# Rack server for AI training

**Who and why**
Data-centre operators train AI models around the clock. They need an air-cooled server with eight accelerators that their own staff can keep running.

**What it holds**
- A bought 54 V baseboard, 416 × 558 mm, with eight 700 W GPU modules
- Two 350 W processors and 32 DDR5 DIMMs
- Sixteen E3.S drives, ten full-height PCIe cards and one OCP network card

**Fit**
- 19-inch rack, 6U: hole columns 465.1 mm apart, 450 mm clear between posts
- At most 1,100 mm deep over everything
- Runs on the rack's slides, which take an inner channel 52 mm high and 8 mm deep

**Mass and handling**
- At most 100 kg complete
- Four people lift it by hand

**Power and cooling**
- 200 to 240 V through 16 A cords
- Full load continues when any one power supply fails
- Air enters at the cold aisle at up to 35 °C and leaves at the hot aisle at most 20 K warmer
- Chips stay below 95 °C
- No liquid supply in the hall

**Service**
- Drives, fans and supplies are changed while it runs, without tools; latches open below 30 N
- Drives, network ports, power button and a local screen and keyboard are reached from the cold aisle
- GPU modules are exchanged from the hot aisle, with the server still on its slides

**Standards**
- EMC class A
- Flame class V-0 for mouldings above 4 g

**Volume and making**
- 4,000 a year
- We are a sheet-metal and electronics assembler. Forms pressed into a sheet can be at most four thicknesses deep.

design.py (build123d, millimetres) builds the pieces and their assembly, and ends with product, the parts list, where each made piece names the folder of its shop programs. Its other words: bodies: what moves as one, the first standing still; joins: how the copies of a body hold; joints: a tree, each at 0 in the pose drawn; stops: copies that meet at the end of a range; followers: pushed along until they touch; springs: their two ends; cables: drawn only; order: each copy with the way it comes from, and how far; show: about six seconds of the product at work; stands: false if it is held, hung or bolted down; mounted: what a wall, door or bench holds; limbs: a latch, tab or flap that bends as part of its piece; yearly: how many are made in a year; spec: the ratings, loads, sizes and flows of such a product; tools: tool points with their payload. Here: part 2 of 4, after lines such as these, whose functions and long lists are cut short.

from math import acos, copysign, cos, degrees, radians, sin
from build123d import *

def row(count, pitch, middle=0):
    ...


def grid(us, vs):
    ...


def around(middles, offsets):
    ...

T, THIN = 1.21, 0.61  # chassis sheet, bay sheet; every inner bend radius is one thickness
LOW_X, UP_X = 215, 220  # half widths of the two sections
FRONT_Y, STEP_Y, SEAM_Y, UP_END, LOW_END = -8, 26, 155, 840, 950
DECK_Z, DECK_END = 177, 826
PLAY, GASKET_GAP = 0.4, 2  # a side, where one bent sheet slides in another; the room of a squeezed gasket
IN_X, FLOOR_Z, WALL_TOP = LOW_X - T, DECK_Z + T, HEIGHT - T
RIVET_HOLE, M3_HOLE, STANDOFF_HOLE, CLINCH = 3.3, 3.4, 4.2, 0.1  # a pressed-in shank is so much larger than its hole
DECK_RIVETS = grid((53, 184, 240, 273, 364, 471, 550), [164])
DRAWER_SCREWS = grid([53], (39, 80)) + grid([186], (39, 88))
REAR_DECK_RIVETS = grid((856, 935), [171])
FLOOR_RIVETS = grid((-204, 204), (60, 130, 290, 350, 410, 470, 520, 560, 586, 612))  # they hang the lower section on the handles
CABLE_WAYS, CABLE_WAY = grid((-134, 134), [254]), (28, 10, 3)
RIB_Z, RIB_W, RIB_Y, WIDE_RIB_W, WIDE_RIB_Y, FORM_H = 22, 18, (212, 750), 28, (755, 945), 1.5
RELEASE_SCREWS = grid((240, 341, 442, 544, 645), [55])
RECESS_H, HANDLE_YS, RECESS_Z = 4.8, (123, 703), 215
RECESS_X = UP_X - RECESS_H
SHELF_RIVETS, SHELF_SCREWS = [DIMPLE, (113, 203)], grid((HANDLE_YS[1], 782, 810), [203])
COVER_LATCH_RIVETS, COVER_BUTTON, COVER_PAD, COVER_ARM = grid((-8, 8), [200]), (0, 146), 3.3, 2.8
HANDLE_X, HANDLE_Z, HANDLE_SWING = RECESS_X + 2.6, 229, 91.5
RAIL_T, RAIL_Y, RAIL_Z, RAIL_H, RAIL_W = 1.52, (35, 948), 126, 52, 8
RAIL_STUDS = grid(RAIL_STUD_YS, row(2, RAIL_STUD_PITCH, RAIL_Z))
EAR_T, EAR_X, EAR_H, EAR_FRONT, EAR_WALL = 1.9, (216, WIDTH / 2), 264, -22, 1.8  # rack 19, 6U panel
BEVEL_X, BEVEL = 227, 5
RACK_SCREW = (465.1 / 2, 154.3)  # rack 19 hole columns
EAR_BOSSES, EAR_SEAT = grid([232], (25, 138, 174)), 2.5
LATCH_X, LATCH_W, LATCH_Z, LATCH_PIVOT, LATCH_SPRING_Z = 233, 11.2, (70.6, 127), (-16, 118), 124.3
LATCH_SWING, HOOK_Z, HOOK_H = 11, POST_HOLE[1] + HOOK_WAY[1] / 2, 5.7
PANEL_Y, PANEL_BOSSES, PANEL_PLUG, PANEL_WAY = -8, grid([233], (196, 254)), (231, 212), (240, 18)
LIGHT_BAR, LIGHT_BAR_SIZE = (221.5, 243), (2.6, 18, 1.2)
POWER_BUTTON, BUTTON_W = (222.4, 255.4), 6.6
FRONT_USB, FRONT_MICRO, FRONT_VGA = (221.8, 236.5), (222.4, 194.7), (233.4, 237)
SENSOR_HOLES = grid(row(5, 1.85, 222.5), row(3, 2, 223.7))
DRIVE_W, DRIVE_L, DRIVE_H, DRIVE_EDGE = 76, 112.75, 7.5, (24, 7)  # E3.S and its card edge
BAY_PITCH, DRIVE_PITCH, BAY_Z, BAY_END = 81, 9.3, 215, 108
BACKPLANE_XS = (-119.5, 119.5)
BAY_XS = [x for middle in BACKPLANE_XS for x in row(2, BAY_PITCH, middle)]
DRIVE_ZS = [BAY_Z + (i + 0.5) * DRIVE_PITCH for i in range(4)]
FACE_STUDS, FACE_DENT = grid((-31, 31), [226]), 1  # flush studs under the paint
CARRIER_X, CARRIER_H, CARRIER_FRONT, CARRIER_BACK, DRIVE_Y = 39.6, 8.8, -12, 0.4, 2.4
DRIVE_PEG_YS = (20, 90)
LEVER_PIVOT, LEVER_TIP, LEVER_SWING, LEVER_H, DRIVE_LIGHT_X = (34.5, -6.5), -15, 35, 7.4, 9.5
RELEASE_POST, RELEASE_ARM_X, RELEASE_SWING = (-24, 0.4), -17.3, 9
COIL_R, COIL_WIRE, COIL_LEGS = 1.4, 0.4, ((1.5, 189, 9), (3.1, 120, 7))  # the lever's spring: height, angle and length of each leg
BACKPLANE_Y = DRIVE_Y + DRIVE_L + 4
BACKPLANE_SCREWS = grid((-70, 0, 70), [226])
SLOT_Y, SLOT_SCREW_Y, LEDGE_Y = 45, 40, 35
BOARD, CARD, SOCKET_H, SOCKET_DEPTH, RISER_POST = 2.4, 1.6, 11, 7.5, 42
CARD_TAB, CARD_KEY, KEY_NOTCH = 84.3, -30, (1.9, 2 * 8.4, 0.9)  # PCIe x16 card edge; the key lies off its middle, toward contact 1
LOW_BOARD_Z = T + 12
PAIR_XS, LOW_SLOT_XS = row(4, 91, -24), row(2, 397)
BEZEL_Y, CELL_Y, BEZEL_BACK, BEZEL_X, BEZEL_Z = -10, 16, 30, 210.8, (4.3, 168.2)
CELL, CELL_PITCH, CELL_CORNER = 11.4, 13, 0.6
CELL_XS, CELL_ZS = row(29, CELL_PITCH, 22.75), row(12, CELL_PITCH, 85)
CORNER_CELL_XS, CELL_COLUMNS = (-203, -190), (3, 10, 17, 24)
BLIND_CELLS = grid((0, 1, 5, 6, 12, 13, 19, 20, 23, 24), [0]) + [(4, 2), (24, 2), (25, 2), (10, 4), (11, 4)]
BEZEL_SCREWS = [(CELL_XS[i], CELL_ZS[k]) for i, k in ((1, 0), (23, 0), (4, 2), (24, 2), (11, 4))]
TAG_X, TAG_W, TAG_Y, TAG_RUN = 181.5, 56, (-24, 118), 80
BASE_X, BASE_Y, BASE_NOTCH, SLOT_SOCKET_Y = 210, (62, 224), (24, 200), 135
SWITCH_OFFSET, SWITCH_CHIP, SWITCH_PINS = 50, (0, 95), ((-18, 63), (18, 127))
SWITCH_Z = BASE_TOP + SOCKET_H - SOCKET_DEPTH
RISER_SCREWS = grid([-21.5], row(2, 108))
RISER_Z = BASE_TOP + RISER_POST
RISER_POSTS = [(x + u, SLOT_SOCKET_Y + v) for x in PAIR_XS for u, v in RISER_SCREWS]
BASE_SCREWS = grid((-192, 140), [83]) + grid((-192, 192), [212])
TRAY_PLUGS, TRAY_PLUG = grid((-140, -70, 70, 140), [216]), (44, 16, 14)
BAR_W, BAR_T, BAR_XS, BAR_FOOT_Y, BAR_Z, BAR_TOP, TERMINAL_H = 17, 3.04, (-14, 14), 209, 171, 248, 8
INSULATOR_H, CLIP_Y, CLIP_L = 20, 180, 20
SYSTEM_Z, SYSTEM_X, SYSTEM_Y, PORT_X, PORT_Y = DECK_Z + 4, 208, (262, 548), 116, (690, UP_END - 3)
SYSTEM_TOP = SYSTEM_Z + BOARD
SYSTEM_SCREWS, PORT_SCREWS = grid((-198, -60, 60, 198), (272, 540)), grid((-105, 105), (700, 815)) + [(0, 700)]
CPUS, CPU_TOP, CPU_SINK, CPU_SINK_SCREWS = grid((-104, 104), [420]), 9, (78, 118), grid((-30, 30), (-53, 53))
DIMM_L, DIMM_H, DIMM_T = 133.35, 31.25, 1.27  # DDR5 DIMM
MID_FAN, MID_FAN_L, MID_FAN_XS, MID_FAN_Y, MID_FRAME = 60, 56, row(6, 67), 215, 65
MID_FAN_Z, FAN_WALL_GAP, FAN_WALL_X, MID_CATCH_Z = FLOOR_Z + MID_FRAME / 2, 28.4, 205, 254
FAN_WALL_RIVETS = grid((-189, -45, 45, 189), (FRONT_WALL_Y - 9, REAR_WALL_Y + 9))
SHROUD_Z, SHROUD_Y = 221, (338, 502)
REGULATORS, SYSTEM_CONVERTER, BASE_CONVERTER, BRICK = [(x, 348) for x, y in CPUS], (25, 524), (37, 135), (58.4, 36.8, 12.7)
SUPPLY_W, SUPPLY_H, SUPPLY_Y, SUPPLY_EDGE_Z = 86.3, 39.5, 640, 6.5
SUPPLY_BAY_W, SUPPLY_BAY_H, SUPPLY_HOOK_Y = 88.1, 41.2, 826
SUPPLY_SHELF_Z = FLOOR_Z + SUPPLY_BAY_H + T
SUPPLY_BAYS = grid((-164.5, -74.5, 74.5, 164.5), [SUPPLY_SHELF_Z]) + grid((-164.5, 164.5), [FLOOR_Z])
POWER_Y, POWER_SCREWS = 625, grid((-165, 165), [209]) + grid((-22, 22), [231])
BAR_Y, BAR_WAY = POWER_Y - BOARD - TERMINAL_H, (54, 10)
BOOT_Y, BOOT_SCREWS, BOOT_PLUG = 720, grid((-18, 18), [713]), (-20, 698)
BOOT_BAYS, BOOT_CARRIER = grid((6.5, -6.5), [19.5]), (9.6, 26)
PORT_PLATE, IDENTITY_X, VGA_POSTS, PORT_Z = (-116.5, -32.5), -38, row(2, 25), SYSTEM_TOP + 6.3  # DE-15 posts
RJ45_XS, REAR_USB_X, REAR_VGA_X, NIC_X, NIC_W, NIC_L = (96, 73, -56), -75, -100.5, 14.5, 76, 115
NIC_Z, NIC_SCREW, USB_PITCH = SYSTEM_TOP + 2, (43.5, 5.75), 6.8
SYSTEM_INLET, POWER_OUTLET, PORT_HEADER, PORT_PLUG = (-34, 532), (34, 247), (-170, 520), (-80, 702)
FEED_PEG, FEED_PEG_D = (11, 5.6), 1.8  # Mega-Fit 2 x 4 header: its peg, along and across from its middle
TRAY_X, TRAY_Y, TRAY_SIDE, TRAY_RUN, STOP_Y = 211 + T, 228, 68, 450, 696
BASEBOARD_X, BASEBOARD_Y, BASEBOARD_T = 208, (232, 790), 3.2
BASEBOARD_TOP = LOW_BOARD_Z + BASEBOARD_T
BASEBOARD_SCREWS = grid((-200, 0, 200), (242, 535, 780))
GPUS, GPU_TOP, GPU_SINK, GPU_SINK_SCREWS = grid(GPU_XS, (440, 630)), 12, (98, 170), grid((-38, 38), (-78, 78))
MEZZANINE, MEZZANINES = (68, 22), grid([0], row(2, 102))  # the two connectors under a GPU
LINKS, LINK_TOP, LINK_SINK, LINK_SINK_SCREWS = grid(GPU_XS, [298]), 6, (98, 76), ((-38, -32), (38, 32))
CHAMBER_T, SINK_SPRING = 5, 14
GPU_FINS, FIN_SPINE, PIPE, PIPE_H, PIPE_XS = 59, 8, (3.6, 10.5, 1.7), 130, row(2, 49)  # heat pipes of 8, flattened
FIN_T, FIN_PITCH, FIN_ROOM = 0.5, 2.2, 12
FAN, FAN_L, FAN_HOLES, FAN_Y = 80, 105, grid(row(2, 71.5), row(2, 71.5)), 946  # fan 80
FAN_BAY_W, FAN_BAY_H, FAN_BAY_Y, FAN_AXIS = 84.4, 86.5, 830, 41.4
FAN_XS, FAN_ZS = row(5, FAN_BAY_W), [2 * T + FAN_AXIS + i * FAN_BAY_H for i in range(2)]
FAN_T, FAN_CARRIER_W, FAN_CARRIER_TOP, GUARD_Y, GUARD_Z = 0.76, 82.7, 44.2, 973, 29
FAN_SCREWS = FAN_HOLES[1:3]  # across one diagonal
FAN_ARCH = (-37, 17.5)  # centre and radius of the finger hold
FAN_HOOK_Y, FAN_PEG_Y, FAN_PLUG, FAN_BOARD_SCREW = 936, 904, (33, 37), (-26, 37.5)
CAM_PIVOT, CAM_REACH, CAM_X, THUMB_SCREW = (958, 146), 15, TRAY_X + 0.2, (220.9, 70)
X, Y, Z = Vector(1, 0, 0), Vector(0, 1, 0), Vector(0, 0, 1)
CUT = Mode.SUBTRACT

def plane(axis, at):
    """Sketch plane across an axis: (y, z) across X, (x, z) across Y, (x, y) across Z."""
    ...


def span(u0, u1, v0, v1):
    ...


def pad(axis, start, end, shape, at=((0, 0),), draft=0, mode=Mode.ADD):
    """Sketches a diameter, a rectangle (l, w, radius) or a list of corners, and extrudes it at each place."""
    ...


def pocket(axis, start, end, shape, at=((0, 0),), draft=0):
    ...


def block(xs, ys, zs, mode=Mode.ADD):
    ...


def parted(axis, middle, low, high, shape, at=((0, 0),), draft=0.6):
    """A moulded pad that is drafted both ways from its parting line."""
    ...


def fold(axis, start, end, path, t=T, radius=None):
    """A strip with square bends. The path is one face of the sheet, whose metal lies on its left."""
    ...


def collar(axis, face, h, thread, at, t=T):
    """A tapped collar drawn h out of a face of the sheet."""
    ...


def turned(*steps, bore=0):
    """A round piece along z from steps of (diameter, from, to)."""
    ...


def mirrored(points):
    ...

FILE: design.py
def make_fan_bay():
    """Round the fan's axis."""
    x, top, (u, v) = FAN_BAY_W / 2, FAN_BAY_H - FAN_AXIS, FAN_BOARD_SCREW
    with BuildPart() as bay:
        fold(Y, FAN_BAY_Y + 2 * THIN, LOW_END, [(x, -FAN_AXIS), (x, top), (-x, top), (-x, -FAN_AXIS)], THIN)
        fold(X, u - 8, u + 8, [(FAN_BAY_Y + 5, top), (FAN_BAY_Y, top), (FAN_BAY_Y, v - 5)], THIN)
        collar(Y, FAN_BAY_Y + THIN, 0.8, 3, [FAN_BOARD_SCREW], THIN)
        pocket(Z, top - THIN, top, (11, 8), [(0, FAN_HOOK_Y - 3.8)])  # latch seat
    return bay.part


def make_fan_carrier():
    t, half, top, low = FAN_T, FAN_CARRIER_W / 2, FAN_CARRIER_TOP, -FAN_AXIS
    face, front, xs = FAN_Y + t, FAN_Y - FAN_L + 4, row(6, 12.4)
    with BuildSketch(plane(Y, GUARD_Y)) as finger_hold:
        with Locations((0, FAN_ARCH[0])):
            Circle(FAN_ARCH[1] - 1.7)
        with Locations((0, -20.4)):
            Rectangle(16, 8.4, mode=Mode.INTERSECT)
    with BuildSketch(plane(Y, GUARD_Y)) as cells:
        with Locations(*grid(xs, row(5, 10.2))):
            Rectangle(10.3, 8.4)
        with Locations((0, FAN_ARCH[0])):
            Circle(FAN_ARCH[1], mode=CUT)
    with BuildPart() as carrier:
        fold(X, -half, half, [(front, low), (face, low), (face, -GUARD_Z), (GUARD_Y, -GUARD_Z), (GUARD_Y, GUARD_Z), (face, GUARD_Z), (face, top), (front + 35, top)], t)
        extrude(cells.sketch + finger_hold.sketch, t, dir=-Y, mode=CUT)
        pocket(Y, FAN_Y, face, (10.3, 8), grid((xs[1], xs[4]), [36]))
        pocket(Y, FAN_Y, face, (10.3, 6), grid(xs[1:5], [-34.8]))
        pocket(Y, FAN_Y, face, 4.4, FAN_SCREWS)
        pocket(Y, FAN_Y, face, (8.3, 8), [(xs[5] + 1, 36)])
        block((xs[2] - 5.15, xs[3] + 5.15), (FAN_PEG_Y + 5, GUARD_Y), (16.2, top), CUT)  # the latch's way
        block((-6.5, 6.5), (front, FAN_HOOK_Y + 2), (low, low + t), CUT)  # passes the hook of the fan below
        pocket(Z, top - t, top, (10.2, 3.2), [(0, FAN_PEG_Y)])
        block((-1.5, 1.5), (front, FAN_Y), (top - t, top), CUT)  # the roof is bent as two arms
    return carrier.part


def fin_stack(sink, height):
    """Zipper fins: plates along y, each flanged to the next at foot and top"""
    count, length = int((sink[0] - FIN_T) / FIN_PITCH) + 1, sink[1] - 2 * FIN_ROOM
    with BuildPart() as fins:
        pad(Z, 0, height, ((count - 1) * FIN_PITCH + FIN_T, length))
        pocket(Z, FIN_T, height - FIN_T, (FIN_PITCH - FIN_T, length), grid(row(count - 1, FIN_PITCH), [0]))
    return fins.part


def make_gpu_fins():
    """Level zipper fins, flanged at their sides and along two slots, where they are soldered to the heat pipes"""
    width, length, height = GPU_SINK[0], GPU_SINK[1] - 2 * FIN_ROOM, (GPU_FINS - 1) * FIN_PITCH + FIN_T
    slots = grid(PIPE_XS, [FIN_SPINE / 2])
    with BuildPart() as fins:
        pad(Z, 0, height, (width, length))
        pocket(Y, -length, length, (width - 2 * FIN_T, FIN_PITCH - FIN_T), grid([0], row(GPU_FINS - 1, FIN_PITCH, height / 2)))
        pad(Z, 0, height, (PIPE[0] + 2 * FIN_T, length - FIN_SPINE), slots)
        pocket(Z, 0, height, (PIPE[0], length - FIN_SPINE), slots)
    return fins.part


def make_link_fins():
    return fin_stack(LINK_SINK, 60)


def make_processor_fins():
    return fin_stack(CPU_SINK, 62)


def make_converter_sink():
    l, w, _ = BRICK
    with BuildPart() as sink:
        pad(Z, 0, 2.5, (l, w))
        pad(Z, 2.5, 22, (1.4, w), grid(row(12, 5), [0]))
    return sink.part


def make_switch_sink():
    with BuildPart() as sink:
        pad(Z, 0, 3, (50, 74))
        pad(Z, 3, 25, (50, 1.4), grid([0], row(9, 6.5)))
        pocket(Z, 0, 3, 3.2, [(u - SWITCH_CHIP[0], v - SWITCH_CHIP[1]) for u, v in SWITCH_PINS])
    return sink.part

# Die-cast and moulded pieces
def ear_shell(drilled):
    """A right ear: a shell that is open toward its bracket, with the latch's well and the bosses."""
    (x0, x1), back, inner = EAR_X, -EAR_T, EAR_FRONT + EAR_WALL
    bevel = [(BEVEL_X, EAR_FRONT), (x0, EAR_FRONT + BEVEL), (x0, EAR_FRONT)]
    with BuildPart() as hollow:
        pad(Y, back, inner, span(x0 + EAR_WALL, x1 - EAR_WALL, EAR_WALL, EAR_H - EAR_WALL), draft=1.4)
        pocket(Z, 0, EAR_H, bevel, [(0, 2)])
        pocket(Z, 0, EAR_H, span(x0, BEVEL_X, EAR_FRONT, EAR_FRONT + 2))
        pocket(Y, inner - 1, -10, span(BEVEL_X - 2.6, BEVEL_X, LATCH_PIVOT[1] - 6, LATCH_PIVOT[1] + 6), draft=1.4)  # carries the pin
        pocket(Y, inner - 1, back - EAR_SEAT, 6.8, EAR_BOSSES, 1.4)
        pocket(Y, inner - 1, PANEL_Y - CARD, 5.4, PANEL_BOSSES, 1.4)
    with BuildPart() as shell:
        pad(Y, back, EAR_FRONT, span(x0, x1, 0, EAR_H), draft=0.8)
        pocket(Z, 0, EAR_H, bevel)
        add(hollow.part, mode=CUT)
        pocket(Y, back - EAR_SEAT, back - EAR_SEAT - 9, 2.5, EAR_BOSSES, 1.4)
        pocket(Y, PANEL_Y - CARD, PANEL_Y - CARD - 6.5, 1.9, PANEL_BOSSES, 1.4)
        pocket(Y, EAR_FRONT, inner, (LATCH_W + 0.6, LATCH_Z[1] - LATCH_Z[0] + 0.8), [(LATCH_X, sum(LATCH_Z) / 2)])
        pocket(Y, EAR_FRONT, inner + 0.2, 9.6, [RACK_SCREW])
        pocket(Y, back, back - 3, (6, PANEL_WAY[1]), [(x0, PANEL_WAY[0])], 1.4)  # the flat cable's way
        if drilled:
            pocket(X, BEVEL_X - 3, x1, 2, [LATCH_PIVOT])
    return shell.part


def d_shape(long, wide):
    """The outline of a D-sub shell, standing on its end."""
    return [(-wide / 2, -long / 2), (wide / 2, 1.4 - long / 2), (wide / 2, long / 2 - 1.4), (-wide / 2, long / 2)]


def make_right_ear(drilled=True):
    through = (Y, EAR_FRONT, EAR_FRONT + BEVEL + 1.5)
    with BuildPart() as ear:
        add(ear_shell(drilled))
        pocket(*through, (BUTTON_W + 0.4, BUTTON_W + 0.4, 0.8), [POWER_BUTTON])
        pocket(*through, (6.2, 13.8, 0.6), [FRONT_USB])
        pocket(*through, (3.6, 8.2, 1.2), [FRONT_MICRO])
        pocket(*through, d_shape(18, 9.4), [FRONT_VGA])
        pocket(*through, (1.2, 1.2), SENSOR_HOLES)
    return ear.part


def make_left_ear(drilled=True):
    with BuildPart() as ear:
        add(ear_shell(drilled))
        pocket(Y, EAR_FRONT, EAR_FRONT + BEVEL + 1.5, LIGHT_BAR_SIZE, [LIGHT_BAR])
        pocket(Z, 225, 258, [(x, EAR_FRONT + rise * ((BEVEL_X - x) * BEVEL / (BEVEL_X - EAR_X[0]) + 0.3)) for x, rise in ((219.3, 0), (223.7, 0), (223.7, 1), (219.3, 1))])
    return ear.part.mirror(Plane.YZ)


def make_ear_latch():
    (y, z), (low, top), half, face = LATCH_PIVOT, LATCH_Z, LATCH_W / 2, EAR_FRONT
    flap = [(face, low), (face + 2.5, low), (face + 2.5, z - 6), (y, z - 3), (y + 3, z - 3), (y + 3, z + 3), (face + 2.5, z + 3),
            (face + 2.5, top), (face + 1, top), (face - 1, top - 4), (face, top - 6)]
    h, under = HOOK_Z, HOOK_Z - HOOK_H
    hook = [(y - 4, z), (y - 4, h - 3), (-4, under), (1.5, under), (10, h - 3), (10, h - 1.5), (5, h + 2.2), (3.5, h + 2.2), (3.5, h), (y + 2, h), (y + 2, z)]  # catches behind the rack's post
    with BuildPart() as latch:
        parted(X, 0, -half, half, flap, draft=1.5)
        parted(X, 0, -3, 3, hook, draft=1.5)
        pad(Y, face + 2, face + 5.5, 2.6, [(0, LATCH_SPRING_Z)])
        pocket(X, -half, half, 2.2, [LATCH_PIVOT])
    return latch.part


def make_light_bar():
    tight = (LIGHT_BAR_SIZE[0] + 0.06, *LIGHT_BAR_SIZE[1:])
    with BuildPart() as bar:
        pad(Y, EAR_FRONT + 2.2, EAR_FRONT + 5.2, tight)
        pad(Y, EAR_FRONT + 5.2, PANEL_Y - CARD - 1.6, tight, draft=1)
    return bar.part


def make_power_button():
    back = PANEL_Y - CARD - 5
    with BuildPart() as button:
        pad(Y, back, EAR_FRONT + 1.2, (BUTTON_W, BUTTON_W, 0.6), draft=0.6)
        pad(Y, back, back - 1.4, (BUTTON_W, BUTTON_W + 2.4, 0.6))
        pocket(Y, EAR_FRONT + 1.2, EAR_FRONT + 1.5, 4.4)
        pocket(Y, back, back - 4.2, (1.6, 4.2), grid((-1.4, 1.4), [0]), 0.6)
    return button.part


def cell_zones():
    """The fields of the bezel's lattice, as (from x, to x, from z, to z)."""
    rim, top, corner = CELL_PITCH - CELL / 2, CELL_ZS[-1] + CELL / 2 + 3, CELL_ZS[9] - CELL / 2 - 3
    return [(CELL_XS[0] - rim, CELL_XS[25] + rim, 3, CELL_ZS[3] + rim), (CELL_XS[25], BEZEL_X + 0.5, corner, top), (-BEZEL_X - 0.5, CORNER_CELL_XS[1] + rim, corner, top),
            *[(CELL_XS[i] - rim, CELL_XS[i + 1] + rim, 3, top) for i in CELL_COLUMNS]]


def make_bezel():
    (low, high), plate = BEZEL_Z, BEZEL_BACK - 1.8
    lattice = grid(range(26), range(4)) + grid([i + k for i in CELL_COLUMNS for k in (0, 1)], range(4, 12)) + grid(range(26, 29), range(9, 12))
    cells = [(CELL_XS[i], CELL_ZS[k]) for i, k in lattice if (i, k) not in BLIND_CELLS] + grid(CORNER_CELL_XS, CELL_ZS[9:])
    a, b = CELL / 2, CELL / 2 - CELL_CORNER
    cell = [(a, b), (b, a), (-b, a), (-a, b), (-a, -b), (-b, -a), (b, -a), (a, -b)]
    with BuildPart() as bezel:
        pad(Y, BEZEL_Y, FRONT_Y, span(-LOW_X, LOW_X, T, DECK_Z))
        pad(Y, FRONT_Y, BEZEL_BACK, span(-BEZEL_X - 1.6, BEZEL_X + 1.6, T, high + 2), draft=0.55)
        pocket(Y, BEZEL_Y, plate, (2 * BEZEL_X, high - low, 2), [(0, (low + high) / 2)], 0.55)
        for zone in cell_zones():
            pad(Y, plate, CELL_Y, span(*zone), draft=0.55)
        pad(Y, BEZEL_BACK, SLOT_Y, 6.4, BEZEL_SCREWS, 0.55)
        pocket(Y, SLOT_Y, BEZEL_BACK, 2.4, BEZEL_SCREWS, 0.55)
        pocket(Y, BEZEL_BACK, CELL_Y + 2, span(CELL_XS[0] - CELL / 2, TAG_X - TAG_W / 2 - 2.5, 3.3, 6.1), draft=0.55)  # cores out the sill
        pocket(Y, plate, BEZEL_BACK, (45, 104, 2), grid(PAIR_XS, [113.5]))
        pocket(Y, plate, BEZEL_BACK, (21, 103, 2), grid((-197, 198.5), [66]))
        pad(Y, BEZEL_BACK, BEZEL_Y, span(TAG_X - TAG_W / 2 - 2, BEZEL_X + 0.8, 3, 6.4), draft=0.55)
        pocket(Y, BEZEL_BACK, BEZEL_Y, (TAG_W + 1.4, 6.6), [(TAG_X, T)], 0.55)
        pocket(Y, CELL_Y, plate, cell, [(CELL_XS[i], CELL_ZS[k]) for i, k in BLIND_CELLS], 0.55)
        pocket(Y, CELL_Y, BEZEL_BACK, cell, cells, 0.55)
    return bezel.part


def make_info_tag():
    front, end = TAG_Y
    with BuildPart() as tag:
        block((-TAG_W / 2, TAG_W / 2), (BEZEL_Y - 1, end), (0, 1.4))
        grip, middle = (TAG_W + 10, BEZEL_Y - front, 3), [(0, (front + BEZEL_Y) / 2)]
        pad(Z, 0, 3, grip, middle, 1)
        pad(Z, 0, -2.3, grip, middle, 40)
        pocket(Z, 3, -0.7, (grip[0] - 4, grip[1] - 4, 1.5), middle, 5)
        block((-TAG_W / 2 - 3, 0), (BEZEL_BACK + TAG_RUN, end), (0, 1.4))  # stop
    return tag.part


def make_drive_carrier():
    """Two rails and a nose that is open at the top; z = 0 is the middle of the drive."""
    x, h, front, floor = CARRIER_X, CARRIER_H / 2, CARRIER_FRONT, 1.2 - CARRIER_H / 2
    with BuildPart() as carrier:
        for s in (-1, 1):
            pad(Z, -3.4, 3.4, span(*sorted((s * DRIVE_W / 2, s * x)), DRIVE_Y - 1, BAY_END - 2), draft=0.6)
            pad(X, s * (DRIVE_W / 2 + 0.5), s * (DRIVE_W / 2 - 0.7), (1.7, 1.7), grid(DRIVE_PEG_YS, [0]))
        pad(Z, -h, h, [(-x, front), (-32.4, front), (-32.4, front + 1.8), (1.8 - x, front + 1.8), (1.8 - x, CARRIER_BACK),
                       (-30, CARRIER_BACK), (-30, DRIVE_Y), (-x, DRIVE_Y)], draft=0.6)
        pad(Z, -h, h, span(-21, LEVER_TIP - 0.3, front, front + 1.8), draft=0.6)
        pad(Z, -h, h, span(18, x, CARRIER_BACK, DRIVE_Y), draft=0.6)
        block((0.5 - x, LEVER_TIP - 0.5), (front + 0.2, DRIVE_Y - 0.5), (-h, floor))
        block((LEVER_TIP - 1, x - 0.5), (-3.5, DRIVE_Y - 0.2), (-h, floor))
        pad(Z, -h, -1.4, 5.4, [LEVER_PIVOT])
        block((LEVER_PIVOT[0] - 2.5, LEVER_PIVOT[0] + 2.5), (LEVER_PIVOT[1], -3), (-h, floor))
        pocket(Z, -h, 0, 2, [LEVER_PIVOT])
        pad(Z, floor, 2.8, (5, 1.6), [RELEASE_POST], 0.6)  # carries the release
    return carrier.part


def make_drive_lever():
    (u, v), tip, front, h = LEVER_PIVOT, LEVER_TIP, CARRIER_FRONT, LEVER_H / 2
    plate = [(tip, front), (29, front), (u + 4, front + 1.2), (u + 4, front + 2.5), (tip, front + 2.5)]
    nose = [(tip + 1.4, front + 2), (tip + 3.4, front + 2), (tip + 3.4, -6), (tip + 1.2, -6), (tip, -7.2), (tip, -7.9), (tip + 1.4, -7.9)]
    reach, swing = CARRIER_BACK - v, radians(LEVER_SWING)
    heel = [(-3, -4), (3, -4), (3, -1), (5, 3.1), (6.4, 3.1), (6.4, (reach - 6.4 * sin(swing)) / cos(swing)), (3, 6), (-3, 2)]
    with BuildPart() as lever:
        parted(Z, 0, -h, h, plate)
        pad(Z, -2.5, 2.5, nose)
        pad(Z, -1.2, 1.2, heel, [LEVER_PIVOT])
        pocket(Z, -h, h, 2.2, [LEVER_PIVOT])
        pocket(Y, front, front + 2.5, 2, [(DRIVE_LIGHT_X, 0)])
    return lever.part


def make_drive_release():
    """A thumb pad with a hook, on an arm that bends; its eye is pressed on the carrier's post."""
    (u, v), arm, front, low, top = RELEASE_POST, RELEASE_ARM_X, CARRIER_FRONT, 1.2 - CARRIER_H / 2, 2.8
    spring = [(u - 3.8, v - 1.8), (u + 3.8, v - 1.8), (u + 3.8, v + 0.5), (arm - 0.5, v + 0.5), (arm - 0.5, -8.5), (arm + 0.5, -8.5), (arm + 0.5, v + 1.8), (u - 3.8, v + 1.8)]
    hook = [(-26, -9.6), (LEVER_TIP - 0.3, -9.6), (LEVER_TIP + 0.7, -8.6), (LEVER_TIP + 0.7, -8.1), (-26, -8.1)]
    with BuildPart() as release:
        parted(Z, 0, low + 0.3, top, spring)
        pocket(Z, low, top, (4.9, 1.5), [RELEASE_POST])
        parted(Z, 0, low + 0.3, top, span(-30.4, -21.4, front + 0.6, -9.2))
        pad(Z, -2, 2, hook)
        for x in row(3, 2.9, -26):  # grip ribs
            pad(Y, front + 0.7, front - 0.2, [(-1.6, 0), (0.3, -2.7), (1.9, -2.7), (0, 0), (1.9, 2.7), (0.3, 2.7)], [(x, 0)])
    return release.part


def make_fan_latch():
    """A tapered leaf in the carrier's roof, with a hook above and a thumb pad behind."""
    top, y, root = FAN_CARRIER_TOP, FAN_HOOK_Y, FAN_PEG_Y
    leaf = [(root - 5, top - FAN_T), (root + 5.4, top - FAN_T), (root + 5.4, top), (FAN_Y + 3.6, top), (FAN_Y + 4, GUARD_Z + 1), (GUARD_Y - 0.2, GUARD_Z + 1),
            (GUARD_Y, 19), (GUARD_Y - 1.8, 19), (GUARD_Y - 2.2, GUARD_Z - 1), (FAN_Y + 2, GUARD_Z - 1), (FAN_Y + 1.6, top - 2.2), (root + 4.2, top - 3.1),
            (root + 4, FAN / 2), (root - 5, FAN / 2)]
    with BuildPart() as latch:
        parted(X, 0, -10.5, 10.5, leaf)
        for s in (-1, 1):
            pocket(X, s * 11, s * 6.5, span(y + 4, FAN_Y + 6, GUARD_Z + 1.3, top + 1), draft=1)
        parted(X, 0, -5, 5, [(y - 7, top - 0.5), (y, top - 0.5), (y, top + 1), (y - 2, top + 1)])
        parted(X, 0, -5, 5, span(root - 1.5, root + 1.5, top - 1.5, top))
    return latch.part


def make_cover_latch():
    top, y = WALL_TOP - COVER_PAD, COVER_BUTTON[1]
    with BuildPart() as latch:
        pad(Z, top - COVER_ARM, top, (26, 68, 3), [(0, y + 28.6)])
        pad(Z, top, EAR_H, (16, 10), [COVER_BUTTON], 1)
        pocket(X, -8, 8, [(y - 5, WALL_TOP - 0.8), (y - 5, EAR_H), (y - 1, EAR_H)])  # lead-in
        pocket(Z, top - COVER_ARM, WALL_TOP - 0.5, (12, 5), [(0, y + 0.8)], 1)
        pocket(Z, top - COVER_ARM, top, RIVET_HOLE, COVER_LATCH_RIVETS)
    return latch.part


def make_mid_fan_carrier():
    y, half, catch = FAN_WALL_GAP - 0.2, MID_FRAME / 2, MID_CATCH_Z - MID_FAN_Z
    with BuildPart() as carrier:
        pad(Y, -y, y, (MID_FRAME, MID_FRAME, 3), draft=0.55)
        pocket(Y, -y, y, (MID_FAN + 1.4, MID_FAN + 1.4, 1.2), draft=0.55)
        pad(Y, -y, 1.1 - y, span(-7, 7, half - 1, catch + 4))
        pad(X, -6, 6, [(-y, catch), (-y - 1.2, catch), (-y, catch - 2.8)])
        pocket(Y, y, y - 4, (6, 6), [(0, half - 1)], 0.55)  # the leads' way
    return carrier.part


def make_air_shroud():
    x, (front, back), top = SYSTEM_X + 5, SHROUD_Y, WALL_TOP - 1
    with BuildPart() as shroud:
        pad(Z, SHROUD_Z, SHROUD_Z + 2, span(-x, x, front, back))
        pad(Z, SHROUD_Z, FLOOR_Z, (2.4, back - front), grid((1.2 - x, x - 1.2), [(front + back) / 2]), 0.55)
        pad(Z, SHROUD_Z + 2, top, (2 * x - 3, 2.4), [(0, CPUS[0][1])], 0.55)
        feet = shroud.edges().filter_by(Axis.Y).filter_by_position(Axis.Z, SHROUD_Z, SHROUD_Z + 1).filter_by_position(Axis.X, 1 - x, x - 1)
        fillet(feet + shroud.edges().filter_by(Axis.X).filter_by_position(Axis.Z, SHROUD_Z + 1, SHROUD_Z + 3).filter_by_position(Axis.Y, front + 1, back - 1), 1)
        pocket(Z, top, SHROUD_Z - 0.1, (CPU_SINK[0] + 2, 6), CPUS, 0.55)
        pocket(Z, SHROUD_Z, SHROUD_Z + 2, (CPU_SINK[0] + 1.4, CPU_SINK[1] + 1.4, 2), CPUS)
    return shroud.part


def make_busbar_guide():
    with BuildPart() as guide:
        pad(Z, 0, 2.4, (BAR_WAY[0] + 8, BAR_WAY[1] + 8, 2))
        pad(Z, 0, -2.4, (BAR_WAY[0] + 0.08, BAR_WAY[1] + 0.08, 1))
        pocket(Z, 0, -2.4, (BAR_WAY[0] - 3.4, BAR_WAY[1] - 3.4))
        pocket(Z, 0, 2.4, (BAR_W + 1, BAR_T + 1), grid(BAR_XS, [0]))
    return guide.part


# Springs
def make_lever_spring():
    """Torsion spring round the lever's pin: one leg on the lever, one on the carrier."""
    with BuildPart() as spring:
        add(turned((2 * COIL_R + COIL_WIRE, 1.3, 3.3), bore=2 * COIL_R - COIL_WIRE))
        for (z, angle, leg), side in zip(COIL_LEGS, (1, -1)):
            with Locations(Pos(0, 0, z) * Rot(0, 0, angle) * Pos(leg / 2, side * COIL_R) * Rot(0, 90, 0)):
                Cylinder(COIL_WIRE / 2 - 0.01, leg)
    return spring.part


def make_ear_spring():
    return turned((4, 0, -EAR_T - EAR_FRONT - 2.5), bore=3)


def make_sink_spring():
    return turned((7, 0, SINK_SPRING), bore=4.6)


def make_processor_spring():
    return turned((9, 0, SINK_SPRING), bore=5.4)


# Boards
def board(outline, t, holes=(), d=3.2, windows=()):
    with BuildPart() as bare:
        pad(Z, 0, t, outline)
        if len(outline) > 4:
            fillet(bare.edges().filter_by(Axis.Z), 1)
        if holes:
            pocket(Z, 0, t, d, holes)
        for size, places in windows:
            pocket(Z, 0, t, size, places)
    return bare.part


def make_system_board():
    peg = around([SYSTEM_INLET], [(FEED_PEG[0], -FEED_PEG[1])])
    return board(span(-SYSTEM_X, SYSTEM_X, *SYSTEM_Y), BOARD, SYSTEM_SCREWS, windows=[(FEED_PEG_D, peg)])


def make_port_board():
    x, (front, back), left, right, notch = PORT_X, PORT_Y, NIC_X - NIC_W / 2 - 1, NIC_X + NIC_W / 2 + 1, UP_END - NIC_L - 4
    return board([(-x, front), (x, front), (x, back), (right, back), (right, notch), (left, notch), (left, back), (-x, back)], BOARD, PORT_SCREWS)


def make_power_board():
    low, arch, top = FLOOR_Z + 0.4, SUPPLY_SHELF_Z - 4, WALL_TOP - 1
    outline = [(-210, low), (-121, low), (-121, arch), (121, arch), (121, low), (210, low), (210, top), (-210, top)]
    air = [((60, 14, 3), [(x + copysign(10, x), z + 24) for x, z in SUPPLY_BAYS[:4]]), ((22, 20, 3), [(x + u, z + 27) for x, z in SUPPLY_BAYS[4:] for u in (-20, 20)])]
    peg = around([POWER_OUTLET], [(FEED_PEG[1], -FEED_PEG[0])])
    return board(outline, BOARD, POWER_SCREWS, windows=[*air, (FEED_PEG_D, peg)])


def make_base_board():
    x, (front, back), (u, v) = BASE_X, BASE_Y, BASE_NOTCH
    return board([(-x, front), (x, front), (x, back), (u, back), (u, v), (-u, v), (-u, back), (-x, back)], BOARD, BASE_SCREWS + RISER_POSTS)


def make_backplane():
    outline = span(1 - BAY_PITCH, BAY_PITCH - 1, BAY_Z, 256)
    return board(outline, BOARD, BACKPLANE_SCREWS, windows=[((14, 14, 2), [(x, 244) for x, z in BACKPLANE_SCREWS])])


def make_switch_board():
    x = CARD_TAB / 2
    return board([(-x, 0), (x, 0), (x, 13), (58, 13), (58, 146), (-58, 146), (-58, 13), (-x, 13)], CARD, SWITCH_PINS, windows=[(KEY_NOTCH, [(CARD_KEY, 0)])])


def make_riser():
    tip, y, (w, l, r) = SWITCH_OFFSET - CARD - SOCKET_H + SOCKET_DEPTH, CARD_TAB / 2, KEY_NOTCH
    outline = [(-26, -60), (tip - 9, -60), (tip - 9, -y), (tip, -y), (tip, y), (tip - 9, y), (tip - 9, 60), (-26, 60)]
    return board(outline, CARD, RISER_SCREWS, windows=[((l, w, r), [(tip, CARD_KEY)])])


def make_fan_board():
    return board(span(-209, 209, 31.5, 43.5), CARD, [(-x - FAN_BOARD_SCREW[0], FAN_BOARD_SCREW[1]) for x in FAN_XS])


def make_control_board():
    return board(span(218.4, 238.6, 187, 260.8), CARD, PANEL_BOSSES, 2.4)


def make_status_board():
    return board(span(-238.6, -218.4, 187, 260.8), CARD, mirrored(PANEL_BOSSES), 2.4)

# Bought pieces
def screw(d, length, head, k, rim=chamfer):
    with BuildPart() as piece:
        add(turned((d, -length, 0), (head, 0, k)))
        rim(piece.edges().group_by(Axis.Z)[-1], 0.4 * k)
        for arm in ((0.5 * head, 0.12 * head), (0.12 * head, 0.5 * head)):
            pocket(Z, k, 0.45 * k, arm)
    return piece.part


def blind_rivet(grip, d=3.2, head=6.7):
    with BuildPart() as rivet:
        add(turned((d, -grip, 0), (round(1.44 * d, 1), -grip - d, -grip), (head, 0, 0.45)))
        pad(Z, 0.45, 1.3, head, draft=60)
        pocket(Z, 1.3, 0, 2)
    return rivet.part


def solid_rivet(grip):
    with BuildPart() as rivet:
        with BuildSketch(Plane.XZ):
            with BuildLine():
                Polyline((2.625, 0), (1.5, 0), (1.5, -grip), (2.625, -grip))
                RadiusArc((2.625, -grip), (0, -grip - 1.8), 2.8)
                Line((0, -grip - 1.8), (0, 1.8))
                RadiusArc((0, 1.8), (2.625, 0), 2.8)
            make_face()
        revolve(axis=Axis.Z)
    return rivet.part


def shoulder_pin(sheet):
    return turned((4 + CLINCH, -sheet, 0), (5, 0, 1.5), (7.5, 1.5, 2.3))


def socket(length, width, card, card_t, height=SOCKET_H, depth=SOCKET_DEPTH, funnel=0.8):
    """A card socket on z = 0, with its slot along x."""
    with BuildPart() as body:
        pad(Z, 0, height, (length, width))
        pocket(Z, height, height - depth, (card, card_t))
        pocket(Z, height, height - funnel, (card + 2 * funnel, card_t + 2 * funnel), draft=45)
    return body.part


def make_card_socket():
    """PCIe x16, with its key."""
    with BuildPart() as body:
        add(socket(89, 7.5, CARD_TAB + 0.2, CARD))
        pad(Z, 0, SOCKET_H - 0.8, (1.78, CARD), [(CARD_KEY, 0)])
    return body.part


def make_drive():
    edge, end = DRIVE_EDGE, DRIVE_Y + DRIVE_L
    with BuildPart() as drive:
        block((-DRIVE_W / 2, DRIVE_W / 2), (DRIVE_Y, end - edge[1]), (-DRIVE_H / 2, DRIVE_H / 2))
        block((-edge[0] / 2, edge[0] / 2), (end - edge[1], end), (-0.785, 0.785))
        for s in (-1, 1):
            pocket(X, s * DRIVE_W / 2, s * (DRIVE_W / 2 - 3), 2.5, grid(DRIVE_PEG_YS, [0]))
    return drive.part


def fan_frame(size, length, holes, vanes):
    """Blows along +y; its outlet is y = 0."""
    with BuildPart() as frame:
        pad(Y, 0, -length, (size, size, 3))
        pocket(Y, 0, -length, size - 3.6)
        pad(Y, 0, -length / 2, 0.45 * size)
        with Locations(*[Pos(0, -3) * Rot(0, 180 * i / vanes, 0) for i in range(vanes)]):
            Box(size - 2, 6, 1)
        pocket(Y, 0, -10, 4, holes)
    return frame.part


def fan_rotor(size, length):
    with BuildPart() as rotor:
        pad(Y, -length / 2, 2 - length, 0.45 * size)
        with Locations(*[Pos(0, -0.75 * length) * Rot(0, 72 * i, 0) * Pos(0.31 * size, 0) * Rot(55, 0, 0) for i in range(5)]):
            Box(0.25 * size, 0.32 * size, 1.2)
    return rotor.part


def make_rear_fan():
    with BuildPart() as fan:
        add(fan_frame(FAN, FAN_L, FAN_HOLES, 11))
        pad(Y, -FAN_L, -FAN_L - 8, (8, 3), [FAN_PLUG])
    return fan.part


def make_supply():
    half, mid, fan = SUPPLY_W / 2, SUPPLY_H / 2, (22.4, SUPPLY_H / 2)
    with BuildPart() as case:
        block((-half, half), (SUPPLY_Y, UP_END), (0, SUPPLY_H))
        block((-30, 30), (POWER_Y + 4, SUPPLY_Y), (SUPPLY_EDGE_Z - CARD / 2, SUPPLY_EDGE_Z + CARD / 2))
        pocket(Y, SUPPLY_Y, UP_END, (36, 36, 11), [fan])
        pad(Y, UP_END - 1, UP_END, 20, [fan])
        with Locations(*[Pos(fan[0], UP_END - 0.5, mid) * Rot(0, a, 0) for a in (-45, 45)]):
            Box(44, 1, 1.8)
        block((-half, 3.6 - half), (UP_END - 50, UP_END), (mid - 8, mid + 8), CUT)
        pocket(Y, UP_END - 22, UP_END, (25, 33), [(-20.5, mid)])
    return case.part


def make_supply_fan():
    with BuildPart() as fan:
        pad(Y, UP_END - 29, UP_END - 1, (36, 36, 11))
        pocket(Y, UP_END - 29, UP_END - 1, 34)
        pad(Y, UP_END - 29, UP_END - 1, 20)
        with Locations(*[Pos(0, UP_END - 12) * Rot(0, 72 * i, 0) * Pos(13, 0) * Rot(55, 0, 0) for i in range(5)]):
            Box(8, 12, 1)
    return Pos(22.4, 0, SUPPLY_H / 2) * fan.part


def make_supply_inlet():
    """C20 inlet, on its side."""
    with BuildPart() as inlet:
        pad(Y, UP_END - 22, UP_END + 2, (25, 33))
        pocket(Y, UP_END + 2, UP_END - 18, (21, 29, 2))
        pad(Y, UP_END - 18, UP_END - 5, (6, 2), grid([-4], (-6.5, 6.5)))
        pad(Y, UP_END - 18, UP_END - 2, (6, 2), [(4, 0)])
    return Pos(-20.5, 0, SUPPLY_H / 2) * inlet.part


def make_supply_handle():
    with BuildPart() as handle:
        pad(X, -5, 2, (48, 36, 7), [(UP_END, SUPPLY_H / 2)])
        pocket(X, -5, 2, (38, 26, 3), [(UP_END, SUPPLY_H / 2)])
        block((-5, 2), (UP_END - 30, UP_END), (0, SUPPLY_H), CUT)
    return handle.part


def make_supply_strap():
    with BuildPart() as strap:
        pad(Z, -9, 9, (11, 9, 3))
        pocket(Z, -9, 9, (7, 5))
    return Pos(-1.5, UP_END + 21.5, SUPPLY_H / 2) * strap.part


def make_supply_latch():
    x, y, mid = -SUPPLY_W / 2, SUPPLY_HOOK_Y, SUPPLY_H / 2
    with BuildPart() as latch:
        block((x, x + 1.4), (UP_END - 49.7, UP_END + 3), (mid - 7.5, mid + 7.5))
        block((x, x + 3.55), (UP_END - 49.7, UP_END - 48.3), (mid - 7.5, mid + 7.5))
        pad(Z, mid - 7.5, mid + 7.5, (6.5, 11, 1.5), [(x + 3.25, UP_END + 6.5)])
        pocket(Z, mid - 7.5, mid + 7.5, (4.1, 8.6), [(x + 3.25, UP_END + 6.5)])
        pad(Z, mid - 5, mid + 5, [(x, y - 6), (x, y), (x - 1.2, y), (x - 1.2, y - 1.5)])
    return latch.part


def make_boot_module():
    with BuildPart() as boot:
        block((-29, 29), (BOOT_Y, UP_END), (0, SUPPLY_BAY_H - 0.5))
        block((-24, 24), (BOOT_Y - 13, BOOT_Y), (0, 1))
        pocket(Z, 0, 1, M3_HOLE, BOOT_SCREWS)
        pocket(Y, UP_END, UP_END - 20, (BOOT_CARRIER[0] + 0.8, BOOT_CARRIER[1] + 0.8), BOOT_BAYS)
        pocket(Y, UP_END, UP_END - 4, (3.4, 1.2), grid(row(2, 5.4, BOOT_BAYS[0][0]), [3.4]))
        pocket(Y, UP_END, UP_END - 1, (11.5, 4), [(BOOT_BAYS[1][0], 36)])
        pad(Y, UP_END, UP_END + 0.6, 3, grid(row(3, 5.5, 4), [38.6]))
        pad(Y, UP_END, UP_END + 0.4, (11, 10, 1), grid((-22, 22), [35]))
    return boot.part


def make_boot_carrier():
    with BuildPart() as carrier:
        pad(Y, UP_END - 20, UP_END + 2, (*BOOT_CARRIER, 0.8))
        pocket(Y, UP_END + 2, UP_END - 2, (6.4, 6.4, 1), [(0, 8.4)])
        pocket(Y, UP_END + 2, UP_END - 2, (6, 1.8), grid([0], row(3, 3.3, -1.4)))
    return carrier.part


def make_boot_latch():
    with BuildPart() as latch:
        pad(Y, UP_END + 2, UP_END + 4, (8, 3, 1), [(0, -9.4)])
    return latch.part


def make_network_card():
    """OCP NIC with two cages; its card lies on z = 0."""
    with BuildPart() as card:
        block((-NIC_W / 2, NIC_W / 2), (UP_END - NIC_L + 8, UP_END), (0, CARD))
        block((-32, 32), (UP_END - NIC_L, UP_END), (0, CARD))
        block((-NIC_W / 2, NIC_W / 2), (UP_END - 1, UP_END), (0, 11.5))
        block((NIC_W / 2 - 2, NIC_SCREW[0] + 4.5), (UP_END, UP_END + 1), (0, 11.5))  # the ear that locks it
        pocket(Y, UP_END, UP_END + 1, M3_HOLE, [NIC_SCREW])
        pad(Y, UP_END - 50, UP_END + 1, (20, 9.8), grid((-13.5, 13.5), [6.4]))
        pocket(Y, UP_END + 1, UP_END - 48, (18.65, 8.8), grid((-13.5, 13.5), [6.4]))
        pocket(Y, UP_END - 1, UP_END, (2, 2), grid((-33, -30, -27, -1.5, 1.5, 27, 30, 33), row(3, 3, 6.4)))
    return card.part


def make_card_guide():
    low = NIC_Z - SYSTEM_TOP
    with BuildPart() as guide:
        block((NIC_W / 2 - 1.5, NIC_W / 2 + 5), (-45, 45), (0, low + CARD + 1.5))
        block((0, NIC_W / 2 + 0.2), (-45, 45), (low - 0.1, low + CARD + 0.1), CUT)
    return guide.part


def jack(width, height, depth, mouth, deep):
    """A socket that stands on z = 0 and opens upward."""
    with BuildPart() as body:
        pad(Z, 0, depth, (width, height))
        pocket(Z, depth, depth - deep, mouth)
    return body.part


def make_network_jack():
    with BuildPart() as body:
        add(jack(16, 13.5, 21, (11.9, 6.8), 11.2))  # RJ45
        pocket(Z, 21, 9.8, (4.06, 3.4), [(0, -4.6)])
        pocket(Z, 18.6, 9.8, (6.3, 3.4), [(0, -4.6)])
        pocket(Z, 21, 9.8, (6.3, 1.6), [(0, -4.2)])
    return body.part


def make_usb_jack():
    with BuildPart() as body:
        add(jack(5.7, 13.1, 9.4, (5.1, 12.5), 8.6))  # USB-A
        pad(Z, 0, 9, (1.8, 11), [(1.2, 0)])
    return body.part


def make_usb_stack():
    with BuildPart() as body:
        pad(Z, 0, 14, (13.6, 2 * (PORT_Z - SYSTEM_TOP)))
        pocket(Z, 14, 5.4, (12.5, 5.1), grid([0], row(2, USB_PITCH)))  # USB-A
        pad(Z, 5.4, 13.6, (11, 1.8), grid([0], row(2, USB_PITCH, 1.2)))
    return body.part


def make_vga_jack():
    with BuildPart() as body:
        pad(Z, 0, 12, d_shape(15.8, 7.4))  # DE-15
        pocket(Z, 12, 7, 1.1, grid((-2, 2), row(5, 2.29, 0.5)) + grid([0], row(5, 2.29, -0.6)))
    return body.part


def make_vga_shell(flange=False):
    with BuildPart() as shell:
        pad(Z, 0, 12, d_shape(17.2, 8.6))
        if flange:
            pad(Z, 0, 7, (2 * (PORT_Z - SYSTEM_TOP), 30.8))
            pocket(Z, 0, 7, 3, grid([0], VGA_POSTS))
        pocket(Z, 0, 12, d_shape(15.8, 7.4))
    return shell.part


def make_identity_switch():
    with BuildPart() as body:
        pad(Z, 0, 7, (12, 2 * (PORT_Z - SYSTEM_TOP)), [(2, 0)])
        pocket(Z, 7, 3, 3.7)
        pocket(Z, 7, 5, 2, [(6.2, 0)])  # its light
    return body.part


def make_memory():
    with BuildPart() as dimm:
        pad(Y, -DIMM_T / 2, DIMM_T / 2, span(-DIMM_L / 2, DIMM_L / 2, 0, DIMM_H))
        pad(Y, -1.7, 1.7, span(-62, 62, 7, 28))
        pocket(Y, -1, 1, (4, 3), grid((-DIMM_L / 2, DIMM_L / 2), [16]))
    return dimm.part


def make_memory_socket():
    with BuildPart() as body:
        add(socket(142, 6.4, DIMM_L + 0.2, DIMM_T, 6, 4, 0.4))
        for s in (-1, 1):  # end latches
            pad(Y, -2.5, 2.5, [(s * 67, 5), (s * 68.5, 5), (s * 68.5, 22), (s * 67, 22), (s * 66, 17.5), (s * 66, 16.5), (s * 67, 16.5)])
    return body.part


def make_processor_socket():
    with BuildPart() as body:
        pad(Z, 0, 2, (76, 116, 3))
        pad(Z, 2, 6, (64, 85))
        pocket(Z, 6, 4, (56.7, 77.7))
        pad(Z, 2, CPU_TOP - 1, 7, CPU_SINK_SCREWS)
        pocket(Z, CPU_TOP - 1, 0.5, 3, CPU_SINK_SCREWS)
    return body.part


def chip(length, width, low, top):
    with BuildPart() as package:
        pad(Z, low, (low + top) / 2, (length, width))
        pad(Z, (low + top) / 2, top, (length - 6, width - 6, 2))
    return package.part


def make_regulator():
    with BuildPart() as module:
        pad(Z, 0, 11, (72, 20))
        pad(Z, 11, 22, (1.2, 20), grid(row(14, 5), [0]))
    return module.part


def chamber(size, screws):
    with BuildPart() as plate:
        pad(Z, 0, CHAMBER_T, (*size, 3))
        pocket(Z, 0, CHAMBER_T, 4.2, screws)
    return plate.part


def make_gpu_chamber():
    with BuildPart() as unit:
        add(chamber(GPU_SINK, GPU_SINK_SCREWS))
        pad(Z, CHAMBER_T, CHAMBER_T + PIPE_H, PIPE, grid(PIPE_XS, row(8, 16)))
    return unit.part


SINK_POSTS = [(around(GPUS, GPU_SINK_SCREWS), BASEBOARD_T + GPU_TOP - 1), (around(LINKS, LINK_SINK_SCREWS), BASEBOARD_T + LINK_TOP - 1)]


def make_baseboard():
    w, l, h = TRAY_PLUG
    with BuildPart() as base:
        block((-BASEBOARD_X, BASEBOARD_X), BASEBOARD_Y, (0, BASEBOARD_T))
        pocket(Z, 0, BASEBOARD_T, M3_HOLE, BASEBOARD_SCREWS)
        pad(Z, BASEBOARD_T, BASEBOARD_T + 4, (72, 26), around(GPUS, MEZZANINES))
        pocket(Z, BASEBOARD_T + 4, BASEBOARD_T + 1, (MEZZANINE[0], MEZZANINE[1] - 0.02), around(GPUS, MEZZANINES))
        for posts, top in SINK_POSTS:
            pad(Z, BASEBOARD_T, top, 7, posts)
            pocket(Z, top, top - 7.5, 3, posts)
        for x, y in TRAY_PLUGS:
            block((x - w / 2, x + w / 2), (BASEBOARD_Y[0], BASEBOARD_Y[0] + l), (BASEBOARD_T, BOARD + h))
            block((x - w / 2 + 4, x + w / 2 - 4), (y - 2, BASEBOARD_Y[0]), (BOARD + 4, BOARD + h - 4))
    return base.part


def make_gpu():
    with BuildPart() as gpu:
        pad(Z, 1, 5, MEZZANINE, MEZZANINES)
        pad(Z, 5, 8, (90, 144, 2))
        pad(Z, 8, GPU_TOP - 1, (84, 30), ((0, -52), (0, 52)))
        pad(Z, 8, GPU_TOP, (55, 58))
    return gpu.part


def make_captive_screw():
    with BuildPart() as piece:
        add(turned((6.4 + CLINCH, -EAR_T, 0), (8.6, 0, 12)))
        with Locations((0, 0, 12)):
            add(screw(5, 1, 7.2, 6.5, fillet))
    return piece.part


def make_tact_switch():
    with BuildPart() as body:
        pad(Z, 0, 3.5, (6, 6))
        pad(Z, 0, 0.3, (0.7, 9), grid((-2.25, 2.25), [0]))
        pocket(Z, 3.5, 2.45, 3.7)
    return body.part


def slab(length, width, height):
    with BuildPart() as body:
        pad(Z, 0, height, (length, width))
    return body.part


def make_insulator():
    with BuildPart() as post:
        pad(Z, 0, INSULATOR_H, 14)
        pocket(Z, 0, 8.5, 5)
        pocket(Z, INSULATOR_H, INSULATOR_H - 8.5, 5)
    return post.part


def make_grommet():
    l, w, r = CABLE_WAY
    with BuildPart() as grommet:
        pad(Z, -2 * T, 0, CABLE_WAY)
        for z in (0, -2 * T - 1.2):
            pad(Z, z, z + 1.2, (l + 3, w + 3, r + 1.5))
        pocket(Z, -4, 2, (l - 2.4, w - 2.4, r - 1.2))
    return grommet.part


def make_terminal():
    with BuildPart() as body:
        pad(Z, 0, TERMINAL_H, (13, 13))
        pocket(Z, 0, TERMINAL_H, 5)
    return body.part


def make_nut():
    with BuildPart() as nut:
        with BuildSketch():
            RegularPolygon(5.5 / 2, 6, major_radius=False)
            Circle(1.5, mode=CUT)
        extrude(amount=2.4)
    return nut.part


def hexagon_post(height, stud):
    with BuildPart() as post:
        with BuildSketch():
            RegularPolygon(5.5 / 2, 6, major_radius=False)
        extrude(amount=height)
        pad(Z, 0, -stud, 3)
        pocket(Z, height, height - stud + 1, 3)
    return post.part


# Where each copy stands
def on(axis, at, points, way=1):
    """Places on a face; their z points along the axis, or against it."""
    return [Location(Plane(plane(axis, at).from_local_coords(p), z_dir=axis * way)) for p in points]


def both_sides(x, points, way=1):
    return on(X, x, points, way) + on(X, -x, points, -way)


def both_ears(y, points, way=1):
    return on(Y, y, points + mirrored(points), way)


def upon(bases, z, points=((0, 0),), turn=0):
    return [base * Pos(u, v, z) * Rot(0, 0, turn) for base in bases for u, v in points]


def facing_front(x, y):
    return Location(Plane((x, y, 0), X, -Y))


def facing_rear(y, z=0):
    return Location(Plane((0, y, z), -X, Y))


OVER = Rot(0, 180, 0)
DRIVES = [Pos(x, 0, z) for x, z in grid(BAY_XS, DRIVE_ZS)]
FANS = [Pos(x, 0, z) for z, x in grid(FAN_ZS, FAN_XS)]
MID_FANS = [Pos(x, MID_FAN_Y, MID_FAN_Z) for x in MID_FAN_XS]
SUPPLIES = [Pos(x, 0, z + (SUPPLY_BAY_H - SUPPLY_H) / 2) for x, z in SUPPLY_BAYS]
HANDLES = [Pos(s * RECESS_X, y, HANDLE_Z) * Rot(0, 0, 90 - 90 * s) for s in (1, -1) for y in HANDLE_YS]
RAILS = [Pos(LOW_X, 0, RAIL_Z), Pos(-LOW_X, 0, RAIL_Z) * OVER]
RAIL_FACES = [rail * Pos(RAIL_T, 0) for rail in RAILS]
SYSTEM, BASE, BASEBOARD = [Pos(0, 0, SYSTEM_Z)], [Pos(0, 0, LOW_BOARD_Z)], [Pos(0, 0, BASEBOARD_TOP)]
POWER, PANEL = [facing_rear(POWER_Y - BOARD)], [facing_front(0, PANEL_Y)]
BACKPLANES = [facing_front(x, BACKPLANE_Y + BOARD) for x in BACKPLANE_XS]
FAN_BOARDS = [facing_rear(FAN_BAY_Y - CARD, z) for z in FAN_ZS]
SWITCHES = [Location(Plane((x + SWITCH_OFFSET, SLOT_SOCKET_Y, SWITCH_Z), -Y, -X)) for x in PAIR_XS]
RISERS = [Pos(x, SLOT_SOCKET_Y, RISER_Z) for x in PAIR_XS]
DRIVE_SOCKETS = grid(row(2, BAY_PITCH), DRIVE_ZS)
SUPPLY_SOCKETS = [(-p.position.X, p.position.Z + SUPPLY_EDGE_Z) for p in SUPPLIES]
FAN_SOCKETS = [(-x - FAN_PLUG[0], FAN_PLUG[1]) for x in FAN_XS]
RISER_EDGE = (0, RISER_Z + CARD / 2 - SWITCH_Z)
CPU_SINKS, GPU_SINKS, LINK_SINKS = upon(SYSTEM, BOARD + CPU_TOP, CPUS), upon(BASEBOARD, GPU_TOP, GPUS), upon(BASEBOARD, LINK_TOP, LINKS)
CPU_SEATS, SINK_SEATS = upon(CPU_SINKS, 0, CPU_SINK_SCREWS), upon(GPU_SINKS, 0, GPU_SINK_SCREWS) + upon(LINK_SINKS, 0, LINK_SINK_SCREWS)
CONVERTERS = upon(SYSTEM, BOARD, [SYSTEM_CONVERTER]) + upon(BASE, BOARD, [BASE_CONVERTER])
PORT = Rot(-90, 0, 0) * Rot(0, 0, 180)
BOOT_CARRIERS = [Pos(x, 0, SUPPLY_SHELF_Z + z) * turn for (x, z), turn in zip(BOOT_BAYS, (Rot(), OVER))]
REAR_VGA = Pos(REAR_VGA_X, UP_END - 7, PORT_Z) * PORT * Rot(0, 0, 90)
PLACES = {
    "Jack post": on(Y, UP_END + THIN, grid([REAR_VGA_X + u for u in VGA_POSTS], [PORT_Z])),
    "Tub stud": both_sides(IN_X, RAIL_STUDS),
    "Cam stud": both_sides(LOW_X, [(CAM_PIVOT[0] - CAM_REACH, CAM_PIVOT[1])], -1),

    "Stop nut": both_sides(LOW_X + FORM_H, [(STOP_Y, RIB_Z)]),
    "Stop screw": both_sides(LOW_X + FORM_H + 2, [(STOP_Y, RIB_Z)]),
    "Release screw": both_sides(TRAY_X + PLAY + T, RELEASE_SCREWS),
    "Drawer nut": both_sides(IN_X - PLAY / 2 - T, DRAWER_SCREWS, -1),
    "Drawer screw": both_sides(LOW_X, DRAWER_SCREWS),
    "Deck rivet": both_sides(LOW_X, DECK_RIVETS),
    "Floor rivet": on(Z, FLOOR_Z, FLOOR_RIVETS),
    "Rear deck rivet": both_sides(LOW_X + T, REAR_DECK_RIVETS),
    "Fan wall rivet": on(Z, DECK_Z - T, FAN_WALL_RIVETS, -1),
    "Shelf rivet": both_sides(RECESS_X, SHELF_RIVETS),
    "Shelf screw": both_sides(RECESS_X, SHELF_SCREWS),
    "Face stud": on(Y, FRONT_Y + FACE_DENT, FACE_STUDS),
    "Face nut": on(Y, FRONT_Y + FACE_DENT + 2 * T, FACE_STUDS),
